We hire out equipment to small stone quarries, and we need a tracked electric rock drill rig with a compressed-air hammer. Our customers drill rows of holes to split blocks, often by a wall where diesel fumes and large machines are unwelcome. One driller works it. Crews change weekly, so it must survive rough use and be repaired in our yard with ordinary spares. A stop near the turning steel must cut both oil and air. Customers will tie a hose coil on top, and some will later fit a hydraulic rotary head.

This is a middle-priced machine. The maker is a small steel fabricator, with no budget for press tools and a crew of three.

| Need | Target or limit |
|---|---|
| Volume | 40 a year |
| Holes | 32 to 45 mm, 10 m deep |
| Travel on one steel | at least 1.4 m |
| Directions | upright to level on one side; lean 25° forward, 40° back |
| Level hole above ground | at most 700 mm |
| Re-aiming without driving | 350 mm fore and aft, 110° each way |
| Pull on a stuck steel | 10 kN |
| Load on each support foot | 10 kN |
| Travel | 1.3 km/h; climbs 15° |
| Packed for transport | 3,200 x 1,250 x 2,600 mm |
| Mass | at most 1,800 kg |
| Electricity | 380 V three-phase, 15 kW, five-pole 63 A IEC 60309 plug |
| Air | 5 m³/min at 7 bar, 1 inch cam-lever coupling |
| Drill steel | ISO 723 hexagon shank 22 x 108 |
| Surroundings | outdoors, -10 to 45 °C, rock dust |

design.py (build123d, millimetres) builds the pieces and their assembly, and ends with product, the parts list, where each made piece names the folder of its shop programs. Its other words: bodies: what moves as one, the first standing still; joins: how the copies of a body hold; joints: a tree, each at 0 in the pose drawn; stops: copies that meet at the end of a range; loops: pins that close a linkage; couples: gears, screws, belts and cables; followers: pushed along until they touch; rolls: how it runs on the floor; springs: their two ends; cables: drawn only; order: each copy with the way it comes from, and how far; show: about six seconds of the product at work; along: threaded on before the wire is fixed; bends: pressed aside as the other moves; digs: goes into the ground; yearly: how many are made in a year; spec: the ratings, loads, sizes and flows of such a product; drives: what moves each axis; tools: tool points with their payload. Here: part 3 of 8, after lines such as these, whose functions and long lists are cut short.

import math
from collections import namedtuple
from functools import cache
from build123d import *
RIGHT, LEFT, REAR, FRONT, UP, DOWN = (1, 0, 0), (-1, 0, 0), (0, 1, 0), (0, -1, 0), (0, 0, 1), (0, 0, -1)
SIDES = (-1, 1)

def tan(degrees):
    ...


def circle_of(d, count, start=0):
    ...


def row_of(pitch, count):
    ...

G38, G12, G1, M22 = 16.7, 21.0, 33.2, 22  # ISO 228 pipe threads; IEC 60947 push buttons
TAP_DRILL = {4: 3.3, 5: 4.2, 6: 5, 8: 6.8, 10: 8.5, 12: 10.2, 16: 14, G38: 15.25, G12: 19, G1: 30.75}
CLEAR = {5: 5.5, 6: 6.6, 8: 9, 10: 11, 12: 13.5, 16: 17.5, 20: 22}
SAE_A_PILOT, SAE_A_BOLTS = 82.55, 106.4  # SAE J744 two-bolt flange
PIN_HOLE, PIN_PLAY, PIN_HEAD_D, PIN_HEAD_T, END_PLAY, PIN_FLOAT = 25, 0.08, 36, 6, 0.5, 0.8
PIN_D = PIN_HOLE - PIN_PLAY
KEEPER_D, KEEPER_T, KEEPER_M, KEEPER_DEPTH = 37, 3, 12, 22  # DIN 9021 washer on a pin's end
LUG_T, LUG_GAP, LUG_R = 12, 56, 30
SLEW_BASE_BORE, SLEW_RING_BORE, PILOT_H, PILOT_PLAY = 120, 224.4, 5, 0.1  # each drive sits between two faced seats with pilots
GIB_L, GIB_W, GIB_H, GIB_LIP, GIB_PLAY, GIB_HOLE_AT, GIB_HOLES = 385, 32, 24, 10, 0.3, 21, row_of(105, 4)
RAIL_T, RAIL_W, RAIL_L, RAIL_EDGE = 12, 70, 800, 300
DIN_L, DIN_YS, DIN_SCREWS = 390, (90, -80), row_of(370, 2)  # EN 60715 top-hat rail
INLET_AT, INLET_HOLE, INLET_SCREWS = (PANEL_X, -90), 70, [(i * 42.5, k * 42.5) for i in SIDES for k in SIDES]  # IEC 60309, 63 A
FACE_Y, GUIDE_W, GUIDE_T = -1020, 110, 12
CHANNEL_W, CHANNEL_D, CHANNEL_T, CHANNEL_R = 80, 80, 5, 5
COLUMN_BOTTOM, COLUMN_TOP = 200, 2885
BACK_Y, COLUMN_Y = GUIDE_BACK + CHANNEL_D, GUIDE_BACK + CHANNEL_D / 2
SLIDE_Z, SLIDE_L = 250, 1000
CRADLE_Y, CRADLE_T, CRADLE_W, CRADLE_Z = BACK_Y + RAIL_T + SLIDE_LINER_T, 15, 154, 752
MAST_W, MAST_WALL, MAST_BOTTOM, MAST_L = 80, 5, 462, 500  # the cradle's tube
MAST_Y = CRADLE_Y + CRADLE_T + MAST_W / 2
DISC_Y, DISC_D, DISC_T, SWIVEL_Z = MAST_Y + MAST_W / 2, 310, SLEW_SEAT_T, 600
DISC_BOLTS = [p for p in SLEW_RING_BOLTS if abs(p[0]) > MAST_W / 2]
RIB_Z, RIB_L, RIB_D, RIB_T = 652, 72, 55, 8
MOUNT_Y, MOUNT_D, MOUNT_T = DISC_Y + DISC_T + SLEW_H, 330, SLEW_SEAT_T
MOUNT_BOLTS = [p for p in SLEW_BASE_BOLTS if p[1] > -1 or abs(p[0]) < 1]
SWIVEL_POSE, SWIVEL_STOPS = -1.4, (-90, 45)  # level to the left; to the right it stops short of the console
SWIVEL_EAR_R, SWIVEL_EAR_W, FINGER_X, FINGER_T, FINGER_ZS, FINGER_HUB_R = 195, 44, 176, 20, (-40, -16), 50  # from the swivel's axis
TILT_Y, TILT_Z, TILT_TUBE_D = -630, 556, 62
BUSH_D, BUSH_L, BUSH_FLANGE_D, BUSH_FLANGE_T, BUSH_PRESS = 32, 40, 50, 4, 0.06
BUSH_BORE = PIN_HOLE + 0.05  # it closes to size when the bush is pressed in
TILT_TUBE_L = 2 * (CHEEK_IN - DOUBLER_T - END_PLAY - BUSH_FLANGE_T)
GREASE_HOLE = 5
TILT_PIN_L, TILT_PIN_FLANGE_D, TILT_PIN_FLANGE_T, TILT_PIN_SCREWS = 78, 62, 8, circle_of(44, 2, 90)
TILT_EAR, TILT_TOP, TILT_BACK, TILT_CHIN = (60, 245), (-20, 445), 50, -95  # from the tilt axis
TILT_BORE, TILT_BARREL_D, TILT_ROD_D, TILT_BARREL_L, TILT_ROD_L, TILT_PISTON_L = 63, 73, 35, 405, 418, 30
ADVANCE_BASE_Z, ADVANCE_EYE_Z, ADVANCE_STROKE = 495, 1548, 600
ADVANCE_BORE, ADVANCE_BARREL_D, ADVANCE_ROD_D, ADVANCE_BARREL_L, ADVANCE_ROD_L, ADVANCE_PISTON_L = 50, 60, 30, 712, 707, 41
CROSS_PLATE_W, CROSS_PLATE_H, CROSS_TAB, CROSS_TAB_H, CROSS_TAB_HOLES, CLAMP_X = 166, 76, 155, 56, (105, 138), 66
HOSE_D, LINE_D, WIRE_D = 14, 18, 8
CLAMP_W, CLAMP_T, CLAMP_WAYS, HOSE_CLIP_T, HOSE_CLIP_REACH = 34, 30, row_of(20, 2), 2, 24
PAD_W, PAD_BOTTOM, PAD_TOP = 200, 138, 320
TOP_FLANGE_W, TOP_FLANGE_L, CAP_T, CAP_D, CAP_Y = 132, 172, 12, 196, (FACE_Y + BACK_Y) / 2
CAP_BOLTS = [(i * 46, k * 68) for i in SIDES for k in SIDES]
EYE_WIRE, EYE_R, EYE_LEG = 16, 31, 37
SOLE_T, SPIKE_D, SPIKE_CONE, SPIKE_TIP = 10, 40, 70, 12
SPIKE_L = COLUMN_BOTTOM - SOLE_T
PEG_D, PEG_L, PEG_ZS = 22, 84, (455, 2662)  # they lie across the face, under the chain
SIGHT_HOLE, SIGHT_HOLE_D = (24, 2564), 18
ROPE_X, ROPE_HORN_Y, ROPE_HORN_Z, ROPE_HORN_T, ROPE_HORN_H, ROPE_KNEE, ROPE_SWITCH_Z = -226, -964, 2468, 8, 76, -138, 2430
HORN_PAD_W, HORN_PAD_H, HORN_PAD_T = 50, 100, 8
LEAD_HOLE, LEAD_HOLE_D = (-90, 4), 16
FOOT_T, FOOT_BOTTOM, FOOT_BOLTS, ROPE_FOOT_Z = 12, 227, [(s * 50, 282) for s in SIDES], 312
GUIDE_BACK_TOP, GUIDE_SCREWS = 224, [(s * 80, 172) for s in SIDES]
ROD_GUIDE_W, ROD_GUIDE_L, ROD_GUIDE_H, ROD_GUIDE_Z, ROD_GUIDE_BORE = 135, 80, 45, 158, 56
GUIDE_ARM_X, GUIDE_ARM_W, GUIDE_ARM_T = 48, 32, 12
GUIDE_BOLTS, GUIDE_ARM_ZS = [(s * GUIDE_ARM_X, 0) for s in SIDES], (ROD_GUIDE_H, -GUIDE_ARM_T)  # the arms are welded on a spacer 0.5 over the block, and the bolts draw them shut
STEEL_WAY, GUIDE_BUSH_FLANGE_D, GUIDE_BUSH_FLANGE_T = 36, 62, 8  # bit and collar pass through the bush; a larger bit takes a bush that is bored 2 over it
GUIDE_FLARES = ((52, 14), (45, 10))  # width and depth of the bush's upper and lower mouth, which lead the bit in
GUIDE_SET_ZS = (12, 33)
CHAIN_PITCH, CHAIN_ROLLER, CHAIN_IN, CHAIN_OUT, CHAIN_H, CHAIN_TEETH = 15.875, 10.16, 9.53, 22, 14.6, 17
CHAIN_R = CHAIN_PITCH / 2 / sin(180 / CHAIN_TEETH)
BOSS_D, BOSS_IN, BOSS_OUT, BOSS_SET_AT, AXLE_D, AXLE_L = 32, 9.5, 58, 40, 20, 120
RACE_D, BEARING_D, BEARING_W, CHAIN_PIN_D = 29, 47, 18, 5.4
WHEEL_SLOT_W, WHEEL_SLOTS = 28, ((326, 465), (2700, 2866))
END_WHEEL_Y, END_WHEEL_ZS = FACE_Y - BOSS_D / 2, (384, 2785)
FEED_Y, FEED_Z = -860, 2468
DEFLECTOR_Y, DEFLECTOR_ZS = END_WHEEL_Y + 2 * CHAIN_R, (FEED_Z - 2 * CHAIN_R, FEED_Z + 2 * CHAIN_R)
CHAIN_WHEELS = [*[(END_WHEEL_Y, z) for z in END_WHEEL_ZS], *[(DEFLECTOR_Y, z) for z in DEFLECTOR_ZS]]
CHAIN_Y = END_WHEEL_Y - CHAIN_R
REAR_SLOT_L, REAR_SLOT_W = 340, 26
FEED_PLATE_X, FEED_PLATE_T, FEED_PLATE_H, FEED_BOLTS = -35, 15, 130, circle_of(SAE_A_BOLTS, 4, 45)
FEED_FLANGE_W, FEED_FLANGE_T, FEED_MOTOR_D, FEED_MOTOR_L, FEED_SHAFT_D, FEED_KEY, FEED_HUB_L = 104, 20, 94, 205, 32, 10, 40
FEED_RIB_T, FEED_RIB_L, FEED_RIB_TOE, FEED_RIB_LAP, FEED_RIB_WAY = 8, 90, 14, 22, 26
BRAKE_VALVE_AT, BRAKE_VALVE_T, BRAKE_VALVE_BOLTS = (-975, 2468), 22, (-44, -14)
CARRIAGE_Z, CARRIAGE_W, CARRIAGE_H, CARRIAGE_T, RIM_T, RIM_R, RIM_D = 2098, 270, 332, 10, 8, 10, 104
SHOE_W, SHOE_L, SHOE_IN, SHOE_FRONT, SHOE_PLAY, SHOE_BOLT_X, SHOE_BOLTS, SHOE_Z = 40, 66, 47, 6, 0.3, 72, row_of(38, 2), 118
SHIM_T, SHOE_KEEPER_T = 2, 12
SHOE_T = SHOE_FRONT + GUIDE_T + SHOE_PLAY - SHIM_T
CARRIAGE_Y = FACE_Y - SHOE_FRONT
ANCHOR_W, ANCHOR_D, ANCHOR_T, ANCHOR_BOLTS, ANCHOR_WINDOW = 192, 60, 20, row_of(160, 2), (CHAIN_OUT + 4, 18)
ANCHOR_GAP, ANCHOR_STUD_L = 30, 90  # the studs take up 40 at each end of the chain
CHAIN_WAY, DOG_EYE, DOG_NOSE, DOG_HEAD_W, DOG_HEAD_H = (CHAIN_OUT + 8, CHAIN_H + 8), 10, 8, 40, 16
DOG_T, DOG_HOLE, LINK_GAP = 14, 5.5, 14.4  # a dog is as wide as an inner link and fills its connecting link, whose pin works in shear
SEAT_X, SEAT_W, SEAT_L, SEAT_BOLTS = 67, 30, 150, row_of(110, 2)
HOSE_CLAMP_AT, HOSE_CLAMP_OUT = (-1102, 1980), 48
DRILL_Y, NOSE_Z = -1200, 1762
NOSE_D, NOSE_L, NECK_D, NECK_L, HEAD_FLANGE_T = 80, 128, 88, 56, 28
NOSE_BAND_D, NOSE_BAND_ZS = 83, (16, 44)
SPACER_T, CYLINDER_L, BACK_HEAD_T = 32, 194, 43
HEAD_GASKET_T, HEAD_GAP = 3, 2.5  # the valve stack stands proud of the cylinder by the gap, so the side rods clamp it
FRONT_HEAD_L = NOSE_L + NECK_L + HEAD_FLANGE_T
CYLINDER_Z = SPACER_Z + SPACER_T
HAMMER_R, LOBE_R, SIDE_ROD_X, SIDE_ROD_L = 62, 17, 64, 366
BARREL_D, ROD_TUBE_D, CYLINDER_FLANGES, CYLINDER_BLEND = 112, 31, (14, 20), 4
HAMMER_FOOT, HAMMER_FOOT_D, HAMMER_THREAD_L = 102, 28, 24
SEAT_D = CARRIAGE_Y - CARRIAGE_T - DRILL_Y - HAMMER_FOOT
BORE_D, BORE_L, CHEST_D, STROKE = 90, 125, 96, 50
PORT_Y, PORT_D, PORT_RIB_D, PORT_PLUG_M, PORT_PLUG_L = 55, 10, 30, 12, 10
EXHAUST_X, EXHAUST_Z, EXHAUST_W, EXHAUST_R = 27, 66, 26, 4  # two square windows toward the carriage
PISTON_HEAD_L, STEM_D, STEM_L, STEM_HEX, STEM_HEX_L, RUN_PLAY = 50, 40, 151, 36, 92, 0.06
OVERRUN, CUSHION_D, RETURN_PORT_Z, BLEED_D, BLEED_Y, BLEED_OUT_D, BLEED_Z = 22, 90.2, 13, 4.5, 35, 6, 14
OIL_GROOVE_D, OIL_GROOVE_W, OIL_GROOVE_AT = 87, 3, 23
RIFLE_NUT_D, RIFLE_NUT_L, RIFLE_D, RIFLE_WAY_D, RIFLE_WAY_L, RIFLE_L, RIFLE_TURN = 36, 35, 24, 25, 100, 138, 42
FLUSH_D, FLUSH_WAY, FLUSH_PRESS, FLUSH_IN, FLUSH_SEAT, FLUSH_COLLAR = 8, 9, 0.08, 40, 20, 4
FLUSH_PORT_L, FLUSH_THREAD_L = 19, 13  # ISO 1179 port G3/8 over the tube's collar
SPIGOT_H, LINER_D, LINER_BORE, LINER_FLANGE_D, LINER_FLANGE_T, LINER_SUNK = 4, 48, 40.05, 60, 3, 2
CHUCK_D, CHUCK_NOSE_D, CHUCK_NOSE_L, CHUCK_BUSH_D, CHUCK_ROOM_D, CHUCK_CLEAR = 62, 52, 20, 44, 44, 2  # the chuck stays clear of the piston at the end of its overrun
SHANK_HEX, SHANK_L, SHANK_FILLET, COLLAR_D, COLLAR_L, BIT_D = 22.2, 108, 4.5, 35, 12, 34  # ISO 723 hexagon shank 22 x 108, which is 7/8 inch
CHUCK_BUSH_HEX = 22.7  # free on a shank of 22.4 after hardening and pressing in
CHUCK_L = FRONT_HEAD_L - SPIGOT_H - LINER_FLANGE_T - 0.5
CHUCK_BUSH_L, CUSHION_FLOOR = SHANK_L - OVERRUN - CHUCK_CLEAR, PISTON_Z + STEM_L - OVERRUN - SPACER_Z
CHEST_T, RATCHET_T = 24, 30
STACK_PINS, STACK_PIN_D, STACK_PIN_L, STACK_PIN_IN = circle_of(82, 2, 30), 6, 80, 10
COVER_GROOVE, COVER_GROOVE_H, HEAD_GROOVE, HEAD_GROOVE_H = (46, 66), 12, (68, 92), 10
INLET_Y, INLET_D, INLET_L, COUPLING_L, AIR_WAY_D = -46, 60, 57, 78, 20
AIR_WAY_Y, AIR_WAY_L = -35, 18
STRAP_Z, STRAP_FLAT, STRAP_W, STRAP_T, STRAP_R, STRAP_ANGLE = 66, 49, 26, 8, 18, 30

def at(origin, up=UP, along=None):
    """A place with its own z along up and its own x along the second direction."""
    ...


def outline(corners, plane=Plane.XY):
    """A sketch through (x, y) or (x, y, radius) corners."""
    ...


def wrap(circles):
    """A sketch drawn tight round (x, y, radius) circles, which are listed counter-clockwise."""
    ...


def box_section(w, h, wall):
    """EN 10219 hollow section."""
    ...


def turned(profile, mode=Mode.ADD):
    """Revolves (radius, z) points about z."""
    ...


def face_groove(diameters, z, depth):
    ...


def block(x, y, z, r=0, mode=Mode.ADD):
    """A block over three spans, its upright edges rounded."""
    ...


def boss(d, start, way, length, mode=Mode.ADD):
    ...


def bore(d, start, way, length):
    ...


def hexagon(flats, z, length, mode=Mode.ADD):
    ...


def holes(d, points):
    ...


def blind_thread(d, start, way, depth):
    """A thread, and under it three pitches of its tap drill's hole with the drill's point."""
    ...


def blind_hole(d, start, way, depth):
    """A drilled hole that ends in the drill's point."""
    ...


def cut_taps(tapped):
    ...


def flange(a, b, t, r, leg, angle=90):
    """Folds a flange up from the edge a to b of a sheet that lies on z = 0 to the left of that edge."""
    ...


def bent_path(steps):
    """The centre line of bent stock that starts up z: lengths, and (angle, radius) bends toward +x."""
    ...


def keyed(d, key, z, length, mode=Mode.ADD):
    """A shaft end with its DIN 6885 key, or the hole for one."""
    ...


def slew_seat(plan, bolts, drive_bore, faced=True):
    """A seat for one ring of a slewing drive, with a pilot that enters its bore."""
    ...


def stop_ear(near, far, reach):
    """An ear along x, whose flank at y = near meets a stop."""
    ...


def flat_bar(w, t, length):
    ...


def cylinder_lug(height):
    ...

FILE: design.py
@cache
def make_din_rail():
    half = [(13.5, 0), (13.5, 6.5), (17.5, 6.5), (17.5, 7.5), (12.5, 7.5), (12.5, 1)]
    with BuildPart() as part:
        extrude(outline(half + [(-y, z) for y, z in half[::-1]], Plane.YZ), DIN_L / 2, both=True)
        holes(CLEAR[5], [(x, 0) for x in DIN_SCREWS])
    return part.part


@cache
def make_rail_device(width, height, depth, poles):
    """Switchgear that clips on the top-hat rail, with a row of terminals above and below."""
    x, y = width / 2, height / 2
    with BuildPart() as part:
        block((-x, x), (-y, y), (3, depth * 0.7))
        block((-x, x), (-22.5, 22.5), (depth * 0.7, depth))
        extrude(outline([(-16, 3), (16, 3), (16, 6.5), (17.5, 6.5), (17.5, 7.5), (-17.5, 7.5), (-17.5, 6.5), (-16, 6.5)], Plane.YZ), x, both=True, mode=Mode.SUBTRACT)
        with Locations((0, 0, depth * 0.7)):
            with GridLocations(width / poles, height - 12, poles, 2):
                Hole(3, 8)
    return part.part


BUTTON_THREAD = [(M22, (0, 0, 0), DOWN, 16)]


@cache
def make_panel_device(*head):
    """A 22 mm operator; head lists its (radius, z) outline in front of the panel."""
    with BuildPart() as part:
        turned([(0, -45), (10, -45), (10, -16), (M22 / 2, -16), (M22 / 2, 0), *head, (0, head[-1][1])])
    return part.part


MUSHROOM = ((15, 0), (15, 10), (10, 10), (10, 18), (20, 18), (20, 27), (14, 32))
PUSH_HEAD, LAMP_HEAD = ((15, 0), (15, 10), (11, 10), (11, 13)), ((15, 0), (15, 4), (13, 12), (8, 16))
SWITCH_HEAD = ((32, 0), (32, 8), (22, 8), (20, 32))


@cache
def make_gland():
    with BuildPart() as part:
        turned([(0, -16), (M22 / 2, -16), (M22 / 2, 0), (13, 0), (13, 22), (9, 27), (0, 27)])
        hexagon(27, 0, 6)
        Hole(7)
    return part.part


@cache
def make_panel_nut():
    with BuildPart() as part:
        hexagon(28, 0, 6)
        Hole(M22 / 2)
    return part.part


@cache
def make_mains_inlet():
    with BuildPart() as part:
        block((-54, 54), (-54, 54), (0, 6), 8)
        turned([(0, -40), (33, -40), (33, 0), (40, 6), (40, 85), (35, 85), (35, 20), (0, 20)])
        for x, y in circle_of(36.5, 5):
            boss(8, (x, y, 20), UP, 55)
        holes(CLEAR[6], INLET_SCREWS)
    return part.part


# ================================================================ tilt bracket, cylinders and cradle
def mount_plate_plan():
    with BuildSketch() as plan:
        Circle(MOUNT_D / 2)
    return plan.sketch


@cache
def make_mount_plate():
    return slew_seat(mount_plate_plan(), MOUNT_BOLTS, SLEW_BASE_BORE)


@cache
def make_swivel_stop():
    """Stands on the tilt tube; its finger reaches past the drive into the way of the swivel plate's ears."""
    tip, root, (low, high) = DISC_Y - TILT_Y, DISC_Y + DISC_T + 3 - TILT_Y, (z + SWIVEL_Z - TILT_Z for z in FINGER_ZS)
    with BuildPart() as part:
        with BuildSketch():
            Circle(FINGER_HUB_R)
            add(outline([(tip, low), (root, low), (0, -FINGER_HUB_R), (0, FINGER_HUB_R), (root, high), (tip, high)]))
        extrude(amount=FINGER_T)
        Hole(TILT_TUBE_D / 2 + 0.1)
    return part.part


@cache
def make_tilt_cheek():
    front, (ear_y, ear_z), (top_y, top_z) = MOUNT_Y + MOUNT_T - TILT_Y, TILT_EAR, TILT_TOP
    with BuildPart() as part:
        with BuildSketch():
            add(outline([(front, TILT_CHIN), (0, TILT_CHIN / 1.5, 20), (TILT_BACK, -TILT_BACK / 2, 30), (TILT_BACK, ear_z), (top_y + LUG_R + 6, top_z + LUG_R + 6, LUG_R), (front, top_z + LUG_R + 6, LUG_R)]))
            add(wrap([(ear_y, ear_z, LUG_R + 2), (0, ear_z + 110, 20), (0, ear_z - 110, 20)]))
        extrude(amount=LUG_T)
        Hole(TILT_TUBE_D / 2 + 0.1)
        holes(PIN_HOLE, [TILT_EAR, TILT_TOP])
    return part.part


@cache
def make_tilt_tube():
    """Solid between the seats of its two bushes."""
    with BuildPart() as part:
        with BuildSketch():
            Circle(TILT_TUBE_D / 2)
        extrude(amount=TILT_TUBE_L / 2, both=True)
        for s in SIDES:
            bore(BUSH_D, (0, 0, s * TILT_TUBE_L / 2), (0, 0, -s), BUSH_L + 5.5)
            blind_hole(BUSH_D - 0.3, (0, 0, s * TILT_TUBE_L / 2), (0, 0, -s), BUSH_L + 6)
            bore(6, (0, 0, s * (TILT_TUBE_L - BUSH_L) / 2), REAR, TILT_TUBE_D)
    return part.part


BUSH_PROFILE = [(BUSH_BORE / 2 + 0.5, -BUSH_FLANGE_T), (BUSH_FLANGE_D / 2, -BUSH_FLANGE_T), (BUSH_FLANGE_D / 2, 0), ((BUSH_D + BUSH_PRESS) / 2, 0), ((BUSH_D + BUSH_PRESS) / 2, BUSH_L - 1.5),
                (BUSH_D / 2 - 0.6, BUSH_L), (BUSH_BORE / 2, BUSH_L), (BUSH_BORE / 2, 0.5 - BUSH_FLANGE_T)]
TILT_PIN_PROFILE = [(0, -TILT_PIN_FLANGE_T), (TILT_PIN_FLANGE_D / 2 - 1, -TILT_PIN_FLANGE_T), (TILT_PIN_FLANGE_D / 2, 1 - TILT_PIN_FLANGE_T), (TILT_PIN_FLANGE_D / 2, 0), (PIN_D / 2, 0),
                    (PIN_D / 2, TILT_PIN_L - 1), (PIN_D / 2 - 1, TILT_PIN_L), (0, TILT_PIN_L)]


@cache
def make_tilt_bush():
    with BuildPart() as part:
        turned(BUSH_PROFILE)
        bore(GREASE_HOLE, (0, 0, BUSH_L / 2), RIGHT, BUSH_D)
    return part.part


@cache
def make_tilt_pin():
    with BuildPart() as part:
        turned(TILT_PIN_PROFILE)
        holes(CLEAR[8], TILT_PIN_SCREWS)
    return part.part


def barrel_ports(outside, length, way):
    """The two G3/8 ports of the load-holding valve at a barrel's head, which face along x."""
    return [(G38, (way * (outside / 2 + 34), 0, length - d), (-way, 0, 0), 13) for d in (22, 62)]


TILT_PORTS, ADVANCE_PORTS = barrel_ports(TILT_BARREL_D, TILT_BARREL_L - 60, 1), barrel_ports(ADVANCE_BARREL_D, ADVANCE_BARREL_L, -1)


def barrel(inside, outside, rod, length, eye_w, ports):
    """Stands along z on its base eye, whose pin lies along x."""
    _, (port_x, _, port_z), _, _ = ports[0]
    with BuildPart() as part:
        boss(46, (-eye_w / 2, 0, 0), RIGHT, eye_w)
        turned([(0, 14), (20, 14), (24, 34), (outside / 2 - 3, 34), (outside / 2, 37), (outside / 2, length), (0, length)])
        block((0, port_x), (-18, 18), (port_z - 58, port_z + 18), 3)
        turned([(0, 46), (inside / 2, 46), (inside / 2, length - 25), (rod / 2 + 0.05, length - 25), (rod / 2 + 0.05, length), (0, length)], Mode.SUBTRACT)
        bore(PIN_HOLE, (-eye_w / 2, 0, 0), RIGHT, eye_w)
        cut_taps(ports)
    return part.part


def piston_rod(inside, rod, length, piston):
    """Hangs along -z from its eye."""
    eye_w = LUG_GAP - 2 * END_PLAY
    with BuildPart() as part:
        boss(46, (-eye_w / 2, 0, 0), RIGHT, eye_w)
        turned([(0, -12), (rod / 2, -12), (rod / 2, piston - length), (inside / 2 - 0.05, piston - length), (inside / 2 - 0.05, -length), (0, -length)])
        bore(PIN_HOLE, (-eye_w / 2, 0, 0), RIGHT, eye_w)
    return part.part


def make_tilt_barrel():
    return barrel(TILT_BORE, TILT_BARREL_D, TILT_ROD_D, TILT_BARREL_L, LUG_GAP - 2 * END_PLAY, TILT_PORTS)


def make_tilt_rod():
    return piston_rod(TILT_BORE, TILT_ROD_D, TILT_ROD_L, TILT_PISTON_L)


def make_advance_barrel():
    return barrel(ADVANCE_BORE, ADVANCE_BARREL_D, ADVANCE_ROD_D, ADVANCE_BARREL_L, MAST_W - 2 * MAST_WALL - 2 * END_PLAY, ADVANCE_PORTS)


def make_advance_rod():
    return piston_rod(ADVANCE_BORE, ADVANCE_ROD_D, ADVANCE_ROD_L, ADVANCE_PISTON_L)


def swivel_plate_plan():
    """Seen from the rear, with the stop's finger toward -x."""
    with BuildSketch() as plan:
        Circle(DISC_D / 2)
        for s, flank, turn in zip(SIDES, FINGER_ZS, SWIVEL_STOPS):
            add(stop_ear(-flank, -flank - s * SWIVEL_EAR_W, SWIVEL_EAR_R), rotation=180 - turn)
    return plan.sketch


@cache
def make_swivel_plate():
    return slew_seat(swivel_plate_plan(), DISC_BOLTS, SLEW_RING_BORE)


@cache
def make_cradle_tube():
    with BuildPart() as part:
        extrude(box_section(MAST_W, MAST_W, MAST_WALL), MAST_L)
        bore(PIN_HOLE, (-MAST_W / 2, 0, ADVANCE_BASE_Z - MAST_BOTTOM), RIGHT, MAST_W)
    return part.part


@cache
def make_cradle_plate():
    with BuildPart() as part:
        with BuildSketch():
            RectangleRounded(CRADLE_W, GIB_L, 3)
        extrude(amount=CRADLE_T)
        holes(10, [(s * (GUIDE_W / 2 - GIB_LIP + GIB_HOLE_AT), z) for s in SIDES for z in GIB_HOLES])
    return part.part


def rib(length, height, t):
    with BuildPart() as part:
        extrude(outline([(0, 0), (length, 0), (length, t), (t, height), (0, height)]), t)
    return part.part


@cache
def make_cradle_rib():
    return rib(RIB_L, RIB_D, RIB_T)


# ================================================================ column
@cache
def make_guide_plate():
    x, pad = GUIDE_W / 2, PAD_W / 2
    with BuildPart() as part:
        with BuildSketch():
            add(outline([(-pad, PAD_BOTTOM, 4), (pad, PAD_BOTTOM, 4), (pad, PAD_TOP, 4), (x, PAD_TOP, 6), (x, COLUMN_TOP), (-x, COLUMN_TOP), (-x, PAD_TOP, 6), (-pad, PAD_TOP, 4)]))
            for low, high in WHEEL_SLOTS:
                with Locations((0, (low + high) / 2)):
                    SlotOverall(high - low, WHEEL_SLOT_W, rotation=90, mode=Mode.SUBTRACT)
        extrude(amount=GUIDE_T)
        holes(SIGHT_HOLE_D, [SIGHT_HOLE])
        holes(12, FOOT_BOLTS + GUIDE_SCREWS)
    return part.part


def folded_channel():
    """Its back lies on z = 0, and y runs up the column from its lower end."""
    bend, length = CHANNEL_T + CHANNEL_R, COLUMN_TOP - COLUMN_BOTTOM
    x = CHANNEL_W / 2 - bend
    with BuildPart() as part:
        with BuildSketch():
            Rectangle(2 * x, length, align=(Align.CENTER, Align.MIN))
            with Locations((0, FEED_Z - COLUMN_BOTTOM)):
                SlotOverall(REAR_SLOT_L, REAR_SLOT_W, rotation=90, mode=Mode.SUBTRACT)
        extrude(amount=CHANNEL_T)
        flange((x, 0), (x, length), CHANNEL_T, CHANNEL_R, CHANNEL_D - bend)
        flange((-x, length), (-x, 0), CHANNEL_T, CHANNEL_R, CHANNEL_D - bend)
    return part.part


@cache
def make_column_channel():
    with BuildPart() as part:
        add(folded_channel())
        for z in DEFLECTOR_ZS:
            bore(BOSS_D + 0.25, (-CHANNEL_W / 2, z - COLUMN_BOTTOM, BACK_Y - DEFLECTOR_Y), RIGHT, CHANNEL_W)
        for d in BRAKE_VALVE_BOLTS:
            bore(CLEAR[8], (CHANNEL_W / 2, BRAKE_VALVE_AT[1] + d - COLUMN_BOTTOM, BACK_Y - BRAKE_VALVE_AT[0]), LEFT, CHANNEL_T)
    return part.part


@cache
def make_slide_bar():
    return flat_bar(GUIDE_W, RAIL_T, SLIDE_L)


@cache
def make_top_flange():
    with BuildPart() as part:
        with BuildSketch():
            RectangleRounded(TOP_FLANGE_W, TOP_FLANGE_L, 20)
        extrude(amount=CAP_T)
        holes(CLEAR[10], CAP_BOLTS)
    return part.part


@cache
def make_column_cap():
    with BuildPart() as part:
        with BuildSketch():
            Circle(CAP_D / 2)
        extrude(amount=CAP_T)
        holes(10, CAP_BOLTS)
    return part.part


EYE_BENDS = [EYE_LEG, (180, EYE_R), EYE_LEG]


def bent_rod(d, steps, wall=None):
    with BuildPart() as part:
        with BuildSketch():
            Circle(d / 2)
            if wall:
                Circle(d / 2 - wall, mode=Mode.SUBTRACT)
        sweep(path=bent_path(steps))
    return part.part


@cache
def make_lifting_eye():
    return bent_rod(EYE_WIRE, EYE_BENDS)


@cache
def make_column_sole():
    with BuildPart() as part:
        with BuildSketch():
            Rectangle(CHANNEL_W + 2 * SOLE_T, CHANNEL_D)
        extrude(amount=SOLE_T)
        holes(SOLE_T, [(s * SPIKE_D * 0.7, 0) for s in SIDES])  # drains
    return part.part

SPIKE_PROFILE = [(0, 0), (SPIKE_D / 2, 0), (SPIKE_D / 2, SPIKE_L - SPIKE_CONE), (SPIKE_TIP / 2, SPIKE_L), (0, SPIKE_L)]


@cache
def make_foot_spike():
    with BuildPart() as part:
        turned(SPIKE_PROFILE)
    return part.part


def round_bar(d, length):
    with BuildPart() as part:
        with BuildSketch():
            Circle(d / 2)
        extrude(amount=length)
    return part.part


@cache
def make_stop_peg():
    return round_bar(PEG_D, PEG_L)


@cache
def make_axle_boss():
    with BuildPart() as part:
        with BuildSketch():
            Circle(BOSS_D / 2)
        extrude(amount=BOSS_OUT - BOSS_IN)
        Hole(AXLE_D / 2)
        bore(6, (0, 0, BOSS_SET_AT), RIGHT, BOSS_D / 2)
    return part.part


@cache
def make_cross_plate():
    x, y, tab = CROSS_PLATE_W / 2, CROSS_PLATE_H / 2, CROSS_TAB_H / 2
    with BuildPart() as part:
        extrude(outline([(-x, -y), (x, -y), (x, -tab), (CROSS_TAB, -tab, 18), (CROSS_TAB, tab, 18), (x, tab), (x, y), (-x, y)]), RAIL_T)
        holes(8, [(u, 0) for u in (-CLAMP_X, CLAMP_X, *CROSS_TAB_HOLES)])
    return part.part


@cache
def make_advance_lug():
    return cylinder_lug(MAST_Y - BACK_Y - RAIL_T)


@cache
def make_hose_clamp():
    """Its ways run up the column. The left one holds the rope switch's lead; the right one is for a coring motor's."""
    x, y = CLAMP_W / 2, CROSS_PLATE_H / 2
    with BuildPart() as part:
        block((-x, x), (-y, y), (0, CLAMP_T), 2)
        Hole(CLEAR[8] / 2)
        for u in CLAMP_WAYS:
            bore(WIRE_D, (u, -y, CLAMP_T / 2), REAR, 2 * y)
    return part.part


HOSE_CLIP_EYE = (HOSE_CLIP_REACH, 0, HOSE_CLIP_T + HOSE_D / 2)


@cache
def make_hose_clip():
    start = Vector(HOSE_CLIP_EYE) - (0, 10, 0)
    with BuildPart() as part:
        block((-11, HOSE_CLIP_REACH), (-10, 10), (0, HOSE_CLIP_T))
        boss(HOSE_D + 2 * HOSE_CLIP_T, start, REAR, 20)
        bore(HOSE_D, start, REAR, 20)
        Hole(CLEAR[8] / 2)
    return part.part


ROPE_SWITCH_SCREWS = [(ROPE_X + 20, ROPE_SWITCH_Z + d) for d in row_of(28, 2)]


@cache
def make_rope_horn():
    root, y, drop = -CHANNEL_W / 2 - HORN_PAD_T, ROPE_HORN_H / 2, ROPE_SWITCH_Z - ROPE_HORN_Z
    with BuildPart() as part:
        extrude(outline([(root, -y), (root, y), (ROPE_KNEE, y, 50), (ROPE_X, drop + 22, 10), (ROPE_X + 10, drop - 42, 6), (ROPE_KNEE + 10, -y, 60)]), ROPE_HORN_T)
        holes(LEAD_HOLE_D, [LEAD_HOLE])
        holes(5, [(x, z - ROPE_HORN_Z) for x, z in ROPE_SWITCH_SCREWS])
    return part.part


@cache
def make_horn_pad():
    with BuildPart() as part:
        with BuildSketch():
            RectangleRounded(HORN_PAD_W, HORN_PAD_H, 4)
        extrude(amount=HORN_PAD_T)
    return part.part


@cache
def make_grommet():
    r = LEAD_HOLE_D / 2
    with BuildPart() as part:
        turned([(4.5, -2), (r - 0.5, -2), (r + 0.8, 0), (r, 0), (r, ROPE_HORN_T), (r + 2, ROPE_HORN_T), (r + 2, ROPE_HORN_T + 2), (4.5, ROPE_HORN_T + 2)])
    return part.part


@cache
def make_rope_switch():
    with BuildPart() as part:
        extrude(outline([(-16, -18, 6), (10, -24), (30, -24, 4), (38, 22, 4), (16, 42, 12), (-16, 24, 12)]), 34)
        boss(20, (0, -14, 17), FRONT, 26)
        boss(8, (0, -40, 17), FRONT, 22)
        with Locations(at((0, -72, 17), UP)):
            Torus(10, 2.5)
        with Locations(at((0, -92, 17), RIGHT)):  # the rope's thimble and grip, drawn as one with the switch
            Torus(11, 2)
        boss(7, (0, -102, 17), FRONT, 16)
        boss(17, (0, -118, 17), FRONT, 24)
        holes(CLEAR[5], [(x - ROPE_X, z - ROPE_SWITCH_Z) for x, z in ROPE_SWITCH_SCREWS])
    return part.part


@cache
def make_rope_spring():
    """Stands on its hook, whose middle is the origin."""
    with BuildPart() as part:
        with Locations(at((0, 0, 0), RIGHT)):
            Torus(10, 0.8)
        turned([(0, 9.6), (7, 9.6), (7, 98), (0, 98), (0, 96.4), (5.4, 96.4), (5.4, 11.2), (0, 11.2)])
    return part.part


@cache
def make_foot_plate():
    x, low = PAD_W / 2, FOOT_BOTTOM
    corners = [(x, low), (x, PAD_TOP, 4), (-x, PAD_TOP, 4), (-x, low + 32), (ROPE_X + 4, ROPE_FOOT_Z + 15, 6), (ROPE_X - 18, ROPE_FOOT_Z - 6, 6), (-x - 14, low)]
    with BuildPart() as part:
        extrude(outline([(u, z - low, *r) for u, z, *r in corners]), FOOT_T)
        holes(CLEAR[12], [(u, z - low) for u, z in FOOT_BOLTS])
        holes(8, [(ROPE_X, ROPE_FOOT_Z - low)])
    return part.part


@cache
def make_guide_back():
    with BuildPart() as part:
        block((-PAD_W / 2, PAD_W / 2), (0, GUIDE_BACK_TOP - PAD_BOTTOM), (0, FOOT_T), 4)
        holes(CLEAR[12], [(x, z - PAD_BOTTOM) for x, z in GUIDE_SCREWS])
    return part.part


@cache
def make_guide_arm():
    x, root = GUIDE_ARM_W / 2, FACE_Y - FOOT_T - DRILL_Y
    with BuildPart() as part:
        extrude(outline([(-x, root), (-x, 4 - ROD_GUIDE_L / 2, 12), (x, 4 - ROD_GUIDE_L / 2, 12), (x, root)]), GUIDE_ARM_T)
        Hole(CLEAR[12] / 2)
    return part.part


@cache
def make_rod_guide():
    with BuildPart() as part:
        with BuildSketch():
            Rectangle(ROD_GUIDE_W, ROD_GUIDE_L)
        extrude(amount=ROD_GUIDE_H)
        Hole(ROD_GUIDE_BORE / 2)
        holes(CLEAR[12], GUIDE_BOLTS)
        for z in GUIDE_SET_ZS:
            bore(8, (0, 0, z), FRONT, ROD_GUIDE_L / 2)
    return part.part


GUIDE_BUSH_PROFILE = [(GUIDE_FLARES[0][0] / 2, -GUIDE_BUSH_FLANGE_T), (GUIDE_BUSH_FLANGE_D / 2 - 1, -GUIDE_BUSH_FLANGE_T), (GUIDE_BUSH_FLANGE_D / 2, 1 - GUIDE_BUSH_FLANGE_T), (GUIDE_BUSH_FLANGE_D / 2, 0),
                      (ROD_GUIDE_BORE / 2 - 0.1, 0), (ROD_GUIDE_BORE / 2 - 0.1, ROD_GUIDE_H - 1), (ROD_GUIDE_BORE / 2 - 0.6, ROD_GUIDE_H), (GUIDE_FLARES[1][0] / 2, ROD_GUIDE_H),
                      (STEEL_WAY / 2, ROD_GUIDE_H - GUIDE_FLARES[1][1]), (STEEL_WAY / 2, GUIDE_FLARES[0][1] - GUIDE_BUSH_FLANGE_T)]


@cache
def make_guide_bush():
    with BuildPart() as part:
        turned(GUIDE_BUSH_PROFILE)
    return part.part


# ================================================================ feed
def chain_teeth():
    with BuildSketch() as sketch:
        Circle(CHAIN_R + 3.6)
        with PolarLocations(CHAIN_R + 0.8, CHAIN_TEETH):
            Circle(CHAIN_ROLLER / 2 + 0.9, mode=Mode.SUBTRACT)
    return sketch.sketch


@cache
def make_chain_wheel():
    with BuildPart() as part:
        extrude(chain_teeth(), CHAIN_IN / 2 - 0.3, both=True)
        Cylinder(CHAIN_R - CHAIN_H / 2, 12)
        Cylinder(BEARING_D / 2, BEARING_W - 1)
        Hole(RACE_D / 2 + 0.05)
    return part.part


@cache
def make_chain_wheel_race():
    with BuildPart() as part:
        Cylinder(RACE_D / 2, BEARING_W)
        Hole(AXLE_D / 2)
    return part.part


@cache
def make_feed_sprocket():
    with BuildPart() as part:
        extrude(chain_teeth(), CHAIN_IN / 2 - 0.3, both=True)
        Cylinder(CHAIN_R - CHAIN_H / 2, 12)
        boss(58, (0, 0, -6), UP, FEED_HUB_L)
        keyed(FEED_SHAFT_D, FEED_KEY, -6, FEED_HUB_L, Mode.SUBTRACT)
    return part.part


def chain_loop(grow):
    """All that the chain's pitch line encloses, grown by so much; the origin is the lower wheel's axis."""
    top, feed = END_WHEEL_ZS[1] - END_WHEEL_ZS[0], FEED_Z - END_WHEEL_ZS[0]
    r, back = CHAIN_R + grow, FEED_Y - END_WHEEL_Y
    with BuildSketch() as sketch:
        with BuildLine():
            CenterArc((0, 0), r, 180, 180)
            Line((r, 0), (r, feed - 2 * CHAIN_R))
            CenterArc((2 * CHAIN_R, feed - 2 * CHAIN_R), CHAIN_R - grow, 90, 90)
            Line((2 * CHAIN_R, feed - r), (back, feed - r))
            CenterArc((back, feed), r, -90, 180)
            Line((back, feed + r), (2 * CHAIN_R, feed + r))
            CenterArc((2 * CHAIN_R, feed + 2 * CHAIN_R), CHAIN_R - grow, 180, 90)
            Line((r, feed + 2 * CHAIN_R), (r, top))
            CenterArc((0, top), r, 0, 180)
            Line((-r, top), (-r, 0))
        make_face()
    return sketch.sketch


@cache
def make_feed_chain():
    top = END_WHEEL_ZS[1] - END_WHEEL_ZS[0]
    wheels = [Vector(y - END_WHEEL_Y, z - END_WHEEL_ZS[0]) for y, z in CHAIN_WHEELS]
    last = CARRIAGE_H / 2 - RIM_T - ANCHOR_GAP + DOG_EYE  # the end pins pass through the dogs' eyes
    steps = [k * CHAIN_PITCH for k in range(int(top / CHAIN_PITCH))]
    rollers = [*[Vector(CHAIN_R, step) for step in steps], *[Vector(-CHAIN_R, CARRIAGE_Z - END_WHEEL_ZS[0] + s * (last + step)) for s in SIDES for step in steps[1:]]]
    free = [p for p in rollers if 0 < p.Y < top and min((p - w).length for w in wheels) > CHAIN_R + 10 and (p.X < 0 or not wheels[2].Y < p.Y < wheels[3].Y)]
    with BuildPart() as part:  # it ends at the carriage's two dogs, but its side plates are drawn as one loop, with the rollers of the free runs
        with BuildSketch(Plane.XY.offset(CHAIN_IN / 2)):
            add(chain_loop(CHAIN_H / 2))
            add(chain_loop(-CHAIN_H / 2), mode=Mode.SUBTRACT)
        extrude(amount=(CHAIN_OUT - CHAIN_IN) / 2)
        mirror(about=Plane.XY)
        with Locations((-CHAIN_R, CARRIAGE_Z - END_WHEEL_ZS[0])):
            Box(2 * CHAIN_H, 2 * (last + DOG_NOSE + 1), LINK_GAP, mode=Mode.SUBTRACT)
        with Locations(*free):
            Cylinder(CHAIN_ROLLER / 2, CHAIN_IN + 1)
        with Locations(*[(-CHAIN_R, CARRIAGE_Z - END_WHEEL_ZS[0] + s * last) for s in SIDES]):
            Cylinder(CHAIN_PIN_D / 2, LINK_GAP + 1)
    return part.part


@cache
def make_feed_plate():
    root, y = BACK_Y - FEED_Y, FEED_PLATE_H / 2
    with BuildPart() as part:
        extrude(outline([(root, -y), (y - 8, -y, 35), (y - 8, y, 35), (root, y)]), FEED_PLATE_T)
        Hole(SAE_A_PILOT / 2 + 0.15)
        holes(12, FEED_BOLTS)
    return part.part


@cache
def make_feed_rib():
    """Braces the feed plate across the slot in the column's back, and bridges the chain."""
    root, side = FEED_PLATE_X + FEED_PLATE_T, CHANNEL_W / 2
    corners = [(FEED_RIB_TOE, 0), (side, 0, CHANNEL_T + CHANNEL_R), (side, -FEED_RIB_LAP), (side + 10, -FEED_RIB_LAP), (side + 10, 12), (root + 10, FEED_RIB_L), (root, FEED_RIB_L), (root, FEED_RIB_WAY)]
    with BuildPart() as part:
        extrude(outline([*corners, (FEED_RIB_TOE, FEED_RIB_WAY, 4)]), FEED_RIB_T)
    return part.part


FEED_SEAT = -6 - FEED_PLATE_X
FEED_PORTS = [(66, y, 35 - FEED_MOTOR_L) for y in row_of(36, 2)]
FEED_SHAFT_TAPS = [(12, (0, 0, FEED_SEAT + FEED_HUB_L), DOWN, KEEPER_DEPTH)]


@cache
def make_feed_motor():
    """Its flange's face lies on z = 0, and its ports face the rear."""
    w, r, end = FEED_FLANGE_W / 2, FEED_MOTOR_D / 2, 7 - FEED_MOTOR_L
    with BuildPart() as part:
        block((-w, w), (-w, w), (-FEED_FLANGE_T, 0), 14)
        turned([(0, 6), (SAE_A_PILOT / 2, 6), (SAE_A_PILOT / 2, 0), (38, 0), (38, -72), (r, -80), (r, -100), (r - 2, -101), (r - 2, -104), (r, -105), (r, end + 3), (r - 3, end), (0, end)])
        for x, y in circle_of(66, 4, 45):
            boss(15, (x, y, end), DOWN, 7)
        block((30, 52), (-30, 30), (end + 10, end + 46), 4)
        for spot in FEED_PORTS:
            boss(20, spot, LEFT, 14)
        holes(CLEAR[12], FEED_BOLTS)
        turned([(0, 6), (20.1, 6), (20.1, -108), (32.2, -108), (32.2, -150), (0, -150)], Mode.SUBTRACT)
    return part.part


@cache
def make_feed_shaft():
    with BuildPart() as part:
        turned([(0, FEED_SEAT), (20, FEED_SEAT), (20, -108.2), (32, -108.2), (32, -149.8), (0, -149.8)])
        keyed(FEED_SHAFT_D, FEED_KEY, FEED_SEAT, FEED_HUB_L)
        cut_taps(FEED_SHAFT_TAPS)
    return part.part


BRAKE_VALVE_PORTS = [(G38, (0, y, BRAKE_VALVE_T), DOWN, 13) for y in (46, 14)]


@cache
def make_brake_valve():
    with BuildPart() as part:
        block((-20, 20), (-58, 60), (0, BRAKE_VALVE_T), 3)
        holes(CLEAR[8], [(0, y) for y in BRAKE_VALVE_BOLTS])
        cut_taps(BRAKE_VALVE_PORTS)
    return part.part


# ================================================================ carriage
SHOE_PLACES = [(s, k) for s in SIDES for k in SIDES]
HAMMER_BOLTS = [(s * SEAT_X, z) for s in SIDES for z in SEAT_BOLTS]
CHAIN_AT = CARRIAGE_Y - CHAIN_Y


@cache
def make_carriage_plate():
    with BuildPart() as part:
        with BuildSketch():
            RectangleRounded(CARRIAGE_W - 2 * RIM_T, CARRIAGE_H - 2 * RIM_T, RIM_R)
        extrude(amount=CARRIAGE_T)
        holes(CLEAR[10], [(s * SHOE_BOLT_X, k * SHOE_Z + d) for s, k in SHOE_PLACES for d in SHOE_BOLTS])
        holes(CLEAR[12], HAMMER_BOLTS)
    return part.part


@cache
def make_carriage_rim():
    bend = RIM_T + RIM_R
    x, y = CARRIAGE_W / 2 - bend, RIM_D / 2
    with BuildPart() as part:
        with BuildSketch():
            Rectangle(2 * x, RIM_D)
            with Locations((0, CHAIN_AT - y)):
                RectangleRounded(*CHAIN_WAY, 4, mode=Mode.SUBTRACT)
        extrude(amount=RIM_T)
        holes(CLEAR[12], [(u, CHAIN_AT - y) for u in ANCHOR_BOLTS])
        for s in SIDES:
            flange((s * x, -s * y), (s * x, s * y), RIM_T, RIM_R, CARRIAGE_H / 2 - bend)
    return part.part


@cache
def make_hammer_seat():
    with BuildPart() as part:
        with BuildSketch():
            Rectangle(SEAT_W, SEAT_D)
        extrude(amount=SEAT_L / 2, both=True)
        for z in SEAT_BOLTS:
            bore(CLEAR[12], (0, SEAT_D / 2, z), FRONT, SEAT_D)
    return part.part


SHOE_STEP, SHOE_HOLES = GUIDE_W / 2 - SHOE_IN + SHOE_PLAY, [(x, SHOE_BOLT_X - SHOE_IN) for x in SHOE_BOLTS]


def shoe_layer(start, t, d):
    with BuildPart() as part:
        block((-SHOE_L / 2, SHOE_L / 2), (start, SHOE_W), (0, t))
        holes(d, SHOE_HOLES)
    return part.part


@cache
def make_wear_shoe():
    """Its seat lies on z = 0, and its rebate opens toward -y."""
    with BuildPart() as part:
        add(shoe_layer(0, SHOE_T, CLEAR[10]))
        block((-SHOE_L / 2, SHOE_L / 2), (0, SHOE_STEP), (SHOE_FRONT - SHOE_PLAY, SHOE_T), mode=Mode.SUBTRACT)
    return part.part


@cache
def make_shoe_shim():
    """Cut in the thickness that suits the guide plate as rolled, and changed for a thinner one as the shoes wear."""
    return shoe_layer(SHOE_STEP, SHIM_T, CLEAR[10])


@cache
def make_shoe_keeper():
    return shoe_layer(0, SHOE_KEEPER_T, 10)


@cache
def make_chain_anchor():
    with BuildPart() as part:
        with BuildSketch():
            RectangleRounded(ANCHOR_W, ANCHOR_D, 12)
            RectangleRounded(*ANCHOR_WINDOW, 2, mode=Mode.SUBTRACT)
        extrude(amount=ANCHOR_T)
        holes(12, [(x, 0) for x in ANCHOR_BOLTS])
    return part.part


@cache
def make_chain_dog():
    """Its head bears on the anchor; its stem passes through the window to the chain's end pin."""
    stem, head, nose = CHAIN_H / 2, DOG_HEAD_W / 2, -DOG_EYE - DOG_NOSE
    half = [(stem, nose, 6), (stem, ANCHOR_T, 1), (head, ANCHOR_T), (head, ANCHOR_T + DOG_HEAD_H, 8)]
    with BuildPart() as part:
        extrude(outline(half + [(-x, *rest) for x, *rest in half[::-1]]), DOG_T)
        holes(DOG_HOLE, [(0, -DOG_EYE)])
    return part.part


@cache
def make_air_hose_clamp():
    """Its stem stands on the carriage's side, and the hose runs along y."""
    with BuildPart() as part:
        boss(10, (0, 0, 0), UP, HOSE_CLAMP_OUT)
        hexagon(17, HOSE_CLAMP_OUT - 35, 8)
        boss(55, (0, -8, HOSE_CLAMP_OUT), REAR, 16)
        bore(50, (0, -8, HOSE_CLAMP_OUT), REAR, 16)
    return part.part


# ================================================================ top hammer
SIDE_RODS = [(s * SIDE_ROD_X, 0) for s in SIDES]
FOOT_ZS = [CARRIAGE_Z + d - CYLINDER_Z for d in SEAT_BOLTS]
CROSS_PORT_Z = BORE_L + CHEST_T + COVER_GROOVE_H / 2 + 1


def hammer_flange(*front):
    return wrap([(SIDE_ROD_X, 0, LOBE_R), (0, 0, HAMMER_R), (-SIDE_ROD_X, 0, LOBE_R), *(front or [(0, 0, HAMMER_R)])])


def cylinder_casting(stock=0):
    low, high = CYLINDER_FLANGES
    with BuildPart() as part:
        with BuildSketch() as section:
            Circle(BARREL_D / 2)
            with Locations(*SIDE_RODS):
                Circle(ROD_TUBE_D / 2)
            with Locations((0, PORT_Y)):
                Circle(PORT_RIB_D / 2)
            fillet([v for v in section.vertices() if abs(Vector(v).length - BARREL_D / 2) < 0.01 and abs(v.Y) > 1], 4)
        extrude(Pos(0, 0, -stock) * section.sketch, CYLINDER_L + 2 * stock)
        with BuildSketch() as flanges:
            add(hammer_flange())
            with Locations((0, PORT_Y)):
                Circle(PORT_RIB_D / 2)
            fillet([v for v in flanges.vertices() if v.Y > PORT_Y and 1 < abs(v.X) < PORT_RIB_D / 2], CYLINDER_BLEND)
        extrude(Pos(0, 0, -stock) * flanges.sketch, low + stock)
        extrude(Pos(0, 0, CYLINDER_L - high) * flanges.sketch, high + stock)
        r, toe, top = BARREL_D / 2, BARREL_D / 2 + CYLINDER_BLEND + 1, CYLINDER_L - high
        turned([(0, 0), (toe, 0), (toe, low), (r, low, CYLINDER_BLEND), (r, top, CYLINDER_BLEND), (toe, top), (toe, CYLINDER_L), (0, CYLINDER_L)])
        for s in SIDES:
            for z in FOOT_ZS:
                boss(HAMMER_FOOT_D, (s * SEAT_X, 0, z), REAR, HAMMER_FOOT)
        with BuildSketch(Plane.XZ) as windows:
            with Locations(*[(s * EXHAUST_X, EXHAUST_Z) for s in SIDES]):
                RectangleRounded(EXHAUST_W, EXHAUST_W, EXHAUST_R)
        extrude(windows.sketch, HAMMER_R, dir=REAR, mode=Mode.SUBTRACT)
    return part.part


CYLINDER_BORE = [(CHEST_D / 2 + 0.5, 0), (CHEST_D / 2, 0.5), (CHEST_D / 2, SPIGOT_H + 0.3), (BORE_D / 2 + 0.5, SPIGOT_H + 0.3), (BORE_D / 2, SPIGOT_H + 0.8), (BORE_D / 2, BORE_L),
                 (CHEST_D / 2, BORE_L), (CHEST_D / 2, CYLINDER_L - 1), (CHEST_D / 2 + 1, CYLINDER_L)]


@cache
def make_hammer_cylinder():
    with BuildPart() as part:
        add(cylinder_casting())
        turned([(0, 0), *CYLINDER_BORE, (0, CYLINDER_L)], Mode.SUBTRACT)
        holes(CLEAR[16], SIDE_RODS)
        bore(PORT_D, (0, PORT_Y, 0), UP, CYLINDER_L)
        bore(PORT_PLUG_M, (0, 0, CROSS_PORT_Z), REAR, HAMMER_FOOT)
        bore(TAP_DRILL[PORT_PLUG_M], (0, 0, RETURN_PORT_Z), REAR, HAMMER_FOOT)
        bore(PORT_PLUG_M, (0, PORT_Y - PORT_D / 2, RETURN_PORT_Z), REAR, PORT_RIB_D)
        for s in SIDES:
            for z in FOOT_ZS:
                blind_thread(12, (s * SEAT_X, HAMMER_FOOT, z), FRONT, HAMMER_THREAD_L)
    return part.part


def front_head_casting(stock=0):
    (low, high), r = NOSE_BAND_ZS, NOSE_D / 2
    band = [(r, low - 3, 3), (NOSE_BAND_D / 2, low, 3), (NOSE_BAND_D / 2, high, 3), (r, high + 3, 3)]
    with BuildPart() as part:
        revolve(outline([(0, -stock), (r, -stock), *band, (r, NOSE_L - 6), (NECK_D / 2, NOSE_L, 6), (NECK_D / 2, NOSE_L + NECK_L - 8, 6), (NECK_D / 2 + 4, NOSE_L + NECK_L), (0, NOSE_L + NECK_L)], Plane.XZ), Axis.Z)
        extrude(Pos(0, 0, NOSE_L + NECK_L) * hammer_flange(), HEAD_FLANGE_T + stock)
        fillet(part.faces().filter_by(Plane.XY).sort_by(Axis.Z)[1].inner_wires().edges(), 3)
        boss(STRAP_W + 2, (-STRAP_FLAT, 0, STRAP_Z), RIGHT, 2 * STRAP_FLAT)
        fillet(part.edges().filter_by(GeomType.BSPLINE), 2)
    return part.part


FRONT_HEAD_BORE = [(CHUCK_NOSE_D / 2 + 0.25, 0), (CHUCK_NOSE_D / 2 + 0.25, CHUCK_NOSE_L), (CHUCK_D / 2, CHUCK_NOSE_L), (CHUCK_D / 2, FRONT_HEAD_L - 1), (CHUCK_D / 2 + 1, FRONT_HEAD_L)]


@cache
def make_front_head():
    with BuildPart() as part:
        add(front_head_casting())
        turned([(0, 0), *FRONT_HEAD_BORE, (0, FRONT_HEAD_L)], Mode.SUBTRACT)
        holes(CLEAR[16], SIDE_RODS)
        bore(10, (-STRAP_FLAT, 0, STRAP_Z), RIGHT, 2 * STRAP_FLAT)
    return part.part


@cache
def make_piston_guide():
    with BuildPart() as part:
        extrude(hammer_flange(), SPACER_T)
        boss(CHEST_D - RUN_PLAY, (0, 0, SPACER_T), UP, SPIGOT_H)
        boss(CHUCK_D - RUN_PLAY, (0, 0, 0), DOWN, SPIGOT_H)
        bore(CUSHION_D, (0, 0, CUSHION_FLOOR), UP, SPACER_T)
        Hole(LINER_D / 2)
        holes(CLEAR[16], SIDE_RODS)
        blind_hole(BLEED_D, (0, BLEED_Y, CUSHION_FLOOR), DOWN, CUSHION_FLOOR - BLEED_Z)
        blind_hole(BLEED_OUT_D, (0, HAMMER_R, BLEED_Z), FRONT, HAMMER_R - BLEED_Y + BLEED_D / 2)
    return part.part


LINER_L = SPIGOT_H + CUSHION_FLOOR - LINER_SUNK
LINER_PROFILE = [(LINER_BORE / 2 + 0.5, -LINER_FLANGE_T), (LINER_FLANGE_D / 2, -LINER_FLANGE_T), (LINER_FLANGE_D / 2, 0), ((LINER_D + BUSH_PRESS) / 2, 0), ((LINER_D + BUSH_PRESS) / 2, LINER_L - 1.5),
                 (LINER_D / 2 - 0.6, LINER_L), (LINER_BORE / 2 + 0.5, LINER_L), (LINER_BORE / 2, LINER_L - 0.5), (LINER_BORE / 2, 0.5 - LINER_FLANGE_T)]


@cache
def make_guide_liner():
    """Seals and guides the piston's stem; the chuck thrusts on its flange."""
    with BuildPart() as part:
        turned(LINER_PROFILE)
    return part.part


@cache
def make_head_gasket():
    with BuildPart() as part:
        extrude(hammer_flange(), HEAD_GASKET_T)
        Hole(CHEST_D / 2 + 0.5)
        holes(CLEAR[16], SIDE_RODS)
    return part.part


def back_head_outline():
    return hammer_flange((0, INLET_Y, INLET_D / 2))


@cache
def make_back_head():
    with BuildPart() as part:
        extrude(back_head_outline(), BACK_HEAD_T)
        face_groove(HEAD_GROOVE, 0, HEAD_GROOVE_H)
        holes(CLEAR[16], SIDE_RODS)
        blind_hole(AIR_WAY_D, (0, AIR_WAY_Y, 0), UP, AIR_WAY_L)
        bore(G1, (0, INLET_Y, BACK_HEAD_T), DOWN, 20)
        bore(TAP_DRILL[G1], (0, INLET_Y, BACK_HEAD_T), DOWN, 26)
        Hole(FLUSH_D / 2)
        bore(G38, (0, 0, BACK_HEAD_T), DOWN, FLUSH_THREAD_L)
        bore(TAP_DRILL[G38], (0, 0, BACK_HEAD_T), DOWN, FLUSH_PORT_L)
        for x, y in STACK_PINS:
            blind_hole(STACK_PIN_D, (x, y, HEAD_GROOVE_H), UP, STACK_PIN_IN + 2)
    return part.part


PISTON_L = STEM_L + PISTON_HEAD_L
PISTON_PROFILE = [(FLUSH_WAY / 2, 0), (STEM_HEX / 2 - 1, 0), (STEM_D / 2 - RUN_PLAY / 2, 4), (STEM_D / 2 - RUN_PLAY / 2, STEM_L - 2), (STEM_D / 2 + 2, STEM_L), (BORE_D / 2 - 1, STEM_L), (BORE_D / 2 - RUN_PLAY / 2, STEM_L + 1),
                  (BORE_D / 2 - RUN_PLAY / 2, PISTON_L - 1), (BORE_D / 2 - 1, PISTON_L), (RIFLE_NUT_D / 2, PISTON_L), (RIFLE_NUT_D / 2, PISTON_L - RIFLE_NUT_L),
                  (RIFLE_WAY_D / 2, PISTON_L - RIFLE_NUT_L), (RIFLE_WAY_D / 2, PISTON_L - RIFLE_WAY_L), (FLUSH_WAY / 2, PISTON_L - RIFLE_WAY_L - (RIFLE_WAY_D - FLUSH_WAY) / 2 / tan(59))]


@cache
def make_piston():
    with BuildPart() as part:
        turned(PISTON_PROFILE)
        face_groove((OIL_GROOVE_D, BORE_D), STEM_L + OIL_GROOVE_AT, OIL_GROOVE_W)  # the head runs in its bore on a film of oil, without a ring
        with BuildSketch():
            Circle(STEM_D)
            RegularPolygon(STEM_HEX / 2 - 0.1, 6, major_radius=False, mode=Mode.SUBTRACT)
        extrude(amount=STEM_HEX_L, mode=Mode.SUBTRACT)
    return part.part


CHUCK_HEX_TOP = CHUCK_BUSH_L + STEM_HEX_L
CHUCK_PROFILE = [(CHUCK_BUSH_D / 2, 0), (CHUCK_NOSE_D / 2 - 0.5, 0), (CHUCK_NOSE_D / 2, 0.5), (CHUCK_NOSE_D / 2, CHUCK_NOSE_L), (CHUCK_D / 2 - 0.6, CHUCK_NOSE_L), (CHUCK_D / 2 - 0.05, CHUCK_NOSE_L + 0.5),
                 (CHUCK_D / 2 - 0.05, CHUCK_L), (CHUCK_ROOM_D / 2, CHUCK_L), (CHUCK_ROOM_D / 2, CHUCK_HEX_TOP), (STEM_HEX / 2, CHUCK_HEX_TOP), (STEM_HEX / 2, CHUCK_BUSH_L), (CHUCK_BUSH_D / 2, CHUCK_BUSH_L)]
CHUCK_BUSH_PROFILE = [(SHANK_HEX / 2 + SHANK_FILLET, 0), (CHUCK_BUSH_D / 2 + BUSH_PRESS / 2, 0), (CHUCK_BUSH_D / 2 + BUSH_PRESS / 2, CHUCK_BUSH_L - 3), (CHUCK_BUSH_D / 2 - 0.8, CHUCK_BUSH_L),
                      (SHANK_HEX / 2, CHUCK_BUSH_L), (SHANK_HEX / 2, SHANK_FILLET)]  # its mouth clears the shank's root fillet


@cache
def make_chuck():
    with BuildPart() as part:
        turned(CHUCK_PROFILE)
        hexagon(STEM_HEX + 0.1, 0, CHUCK_L, Mode.SUBTRACT)
    return part.part


@cache
def make_chuck_bush():
    with BuildPart() as part:
        turned(CHUCK_BUSH_PROFILE)
        hexagon(CHUCK_BUSH_HEX, 0, CHUCK_BUSH_L, Mode.SUBTRACT)
    return part.part


def valve_disc_profile(t):
    r, inner = CHEST_D / 2 - RUN_PLAY / 2, RIFLE_D / 2 + 0.05
    return [(inner, 0), (r - 0.5, 0), (r, 0.5), (r, t - 0.5), (r - 0.5, t), (inner, t)]
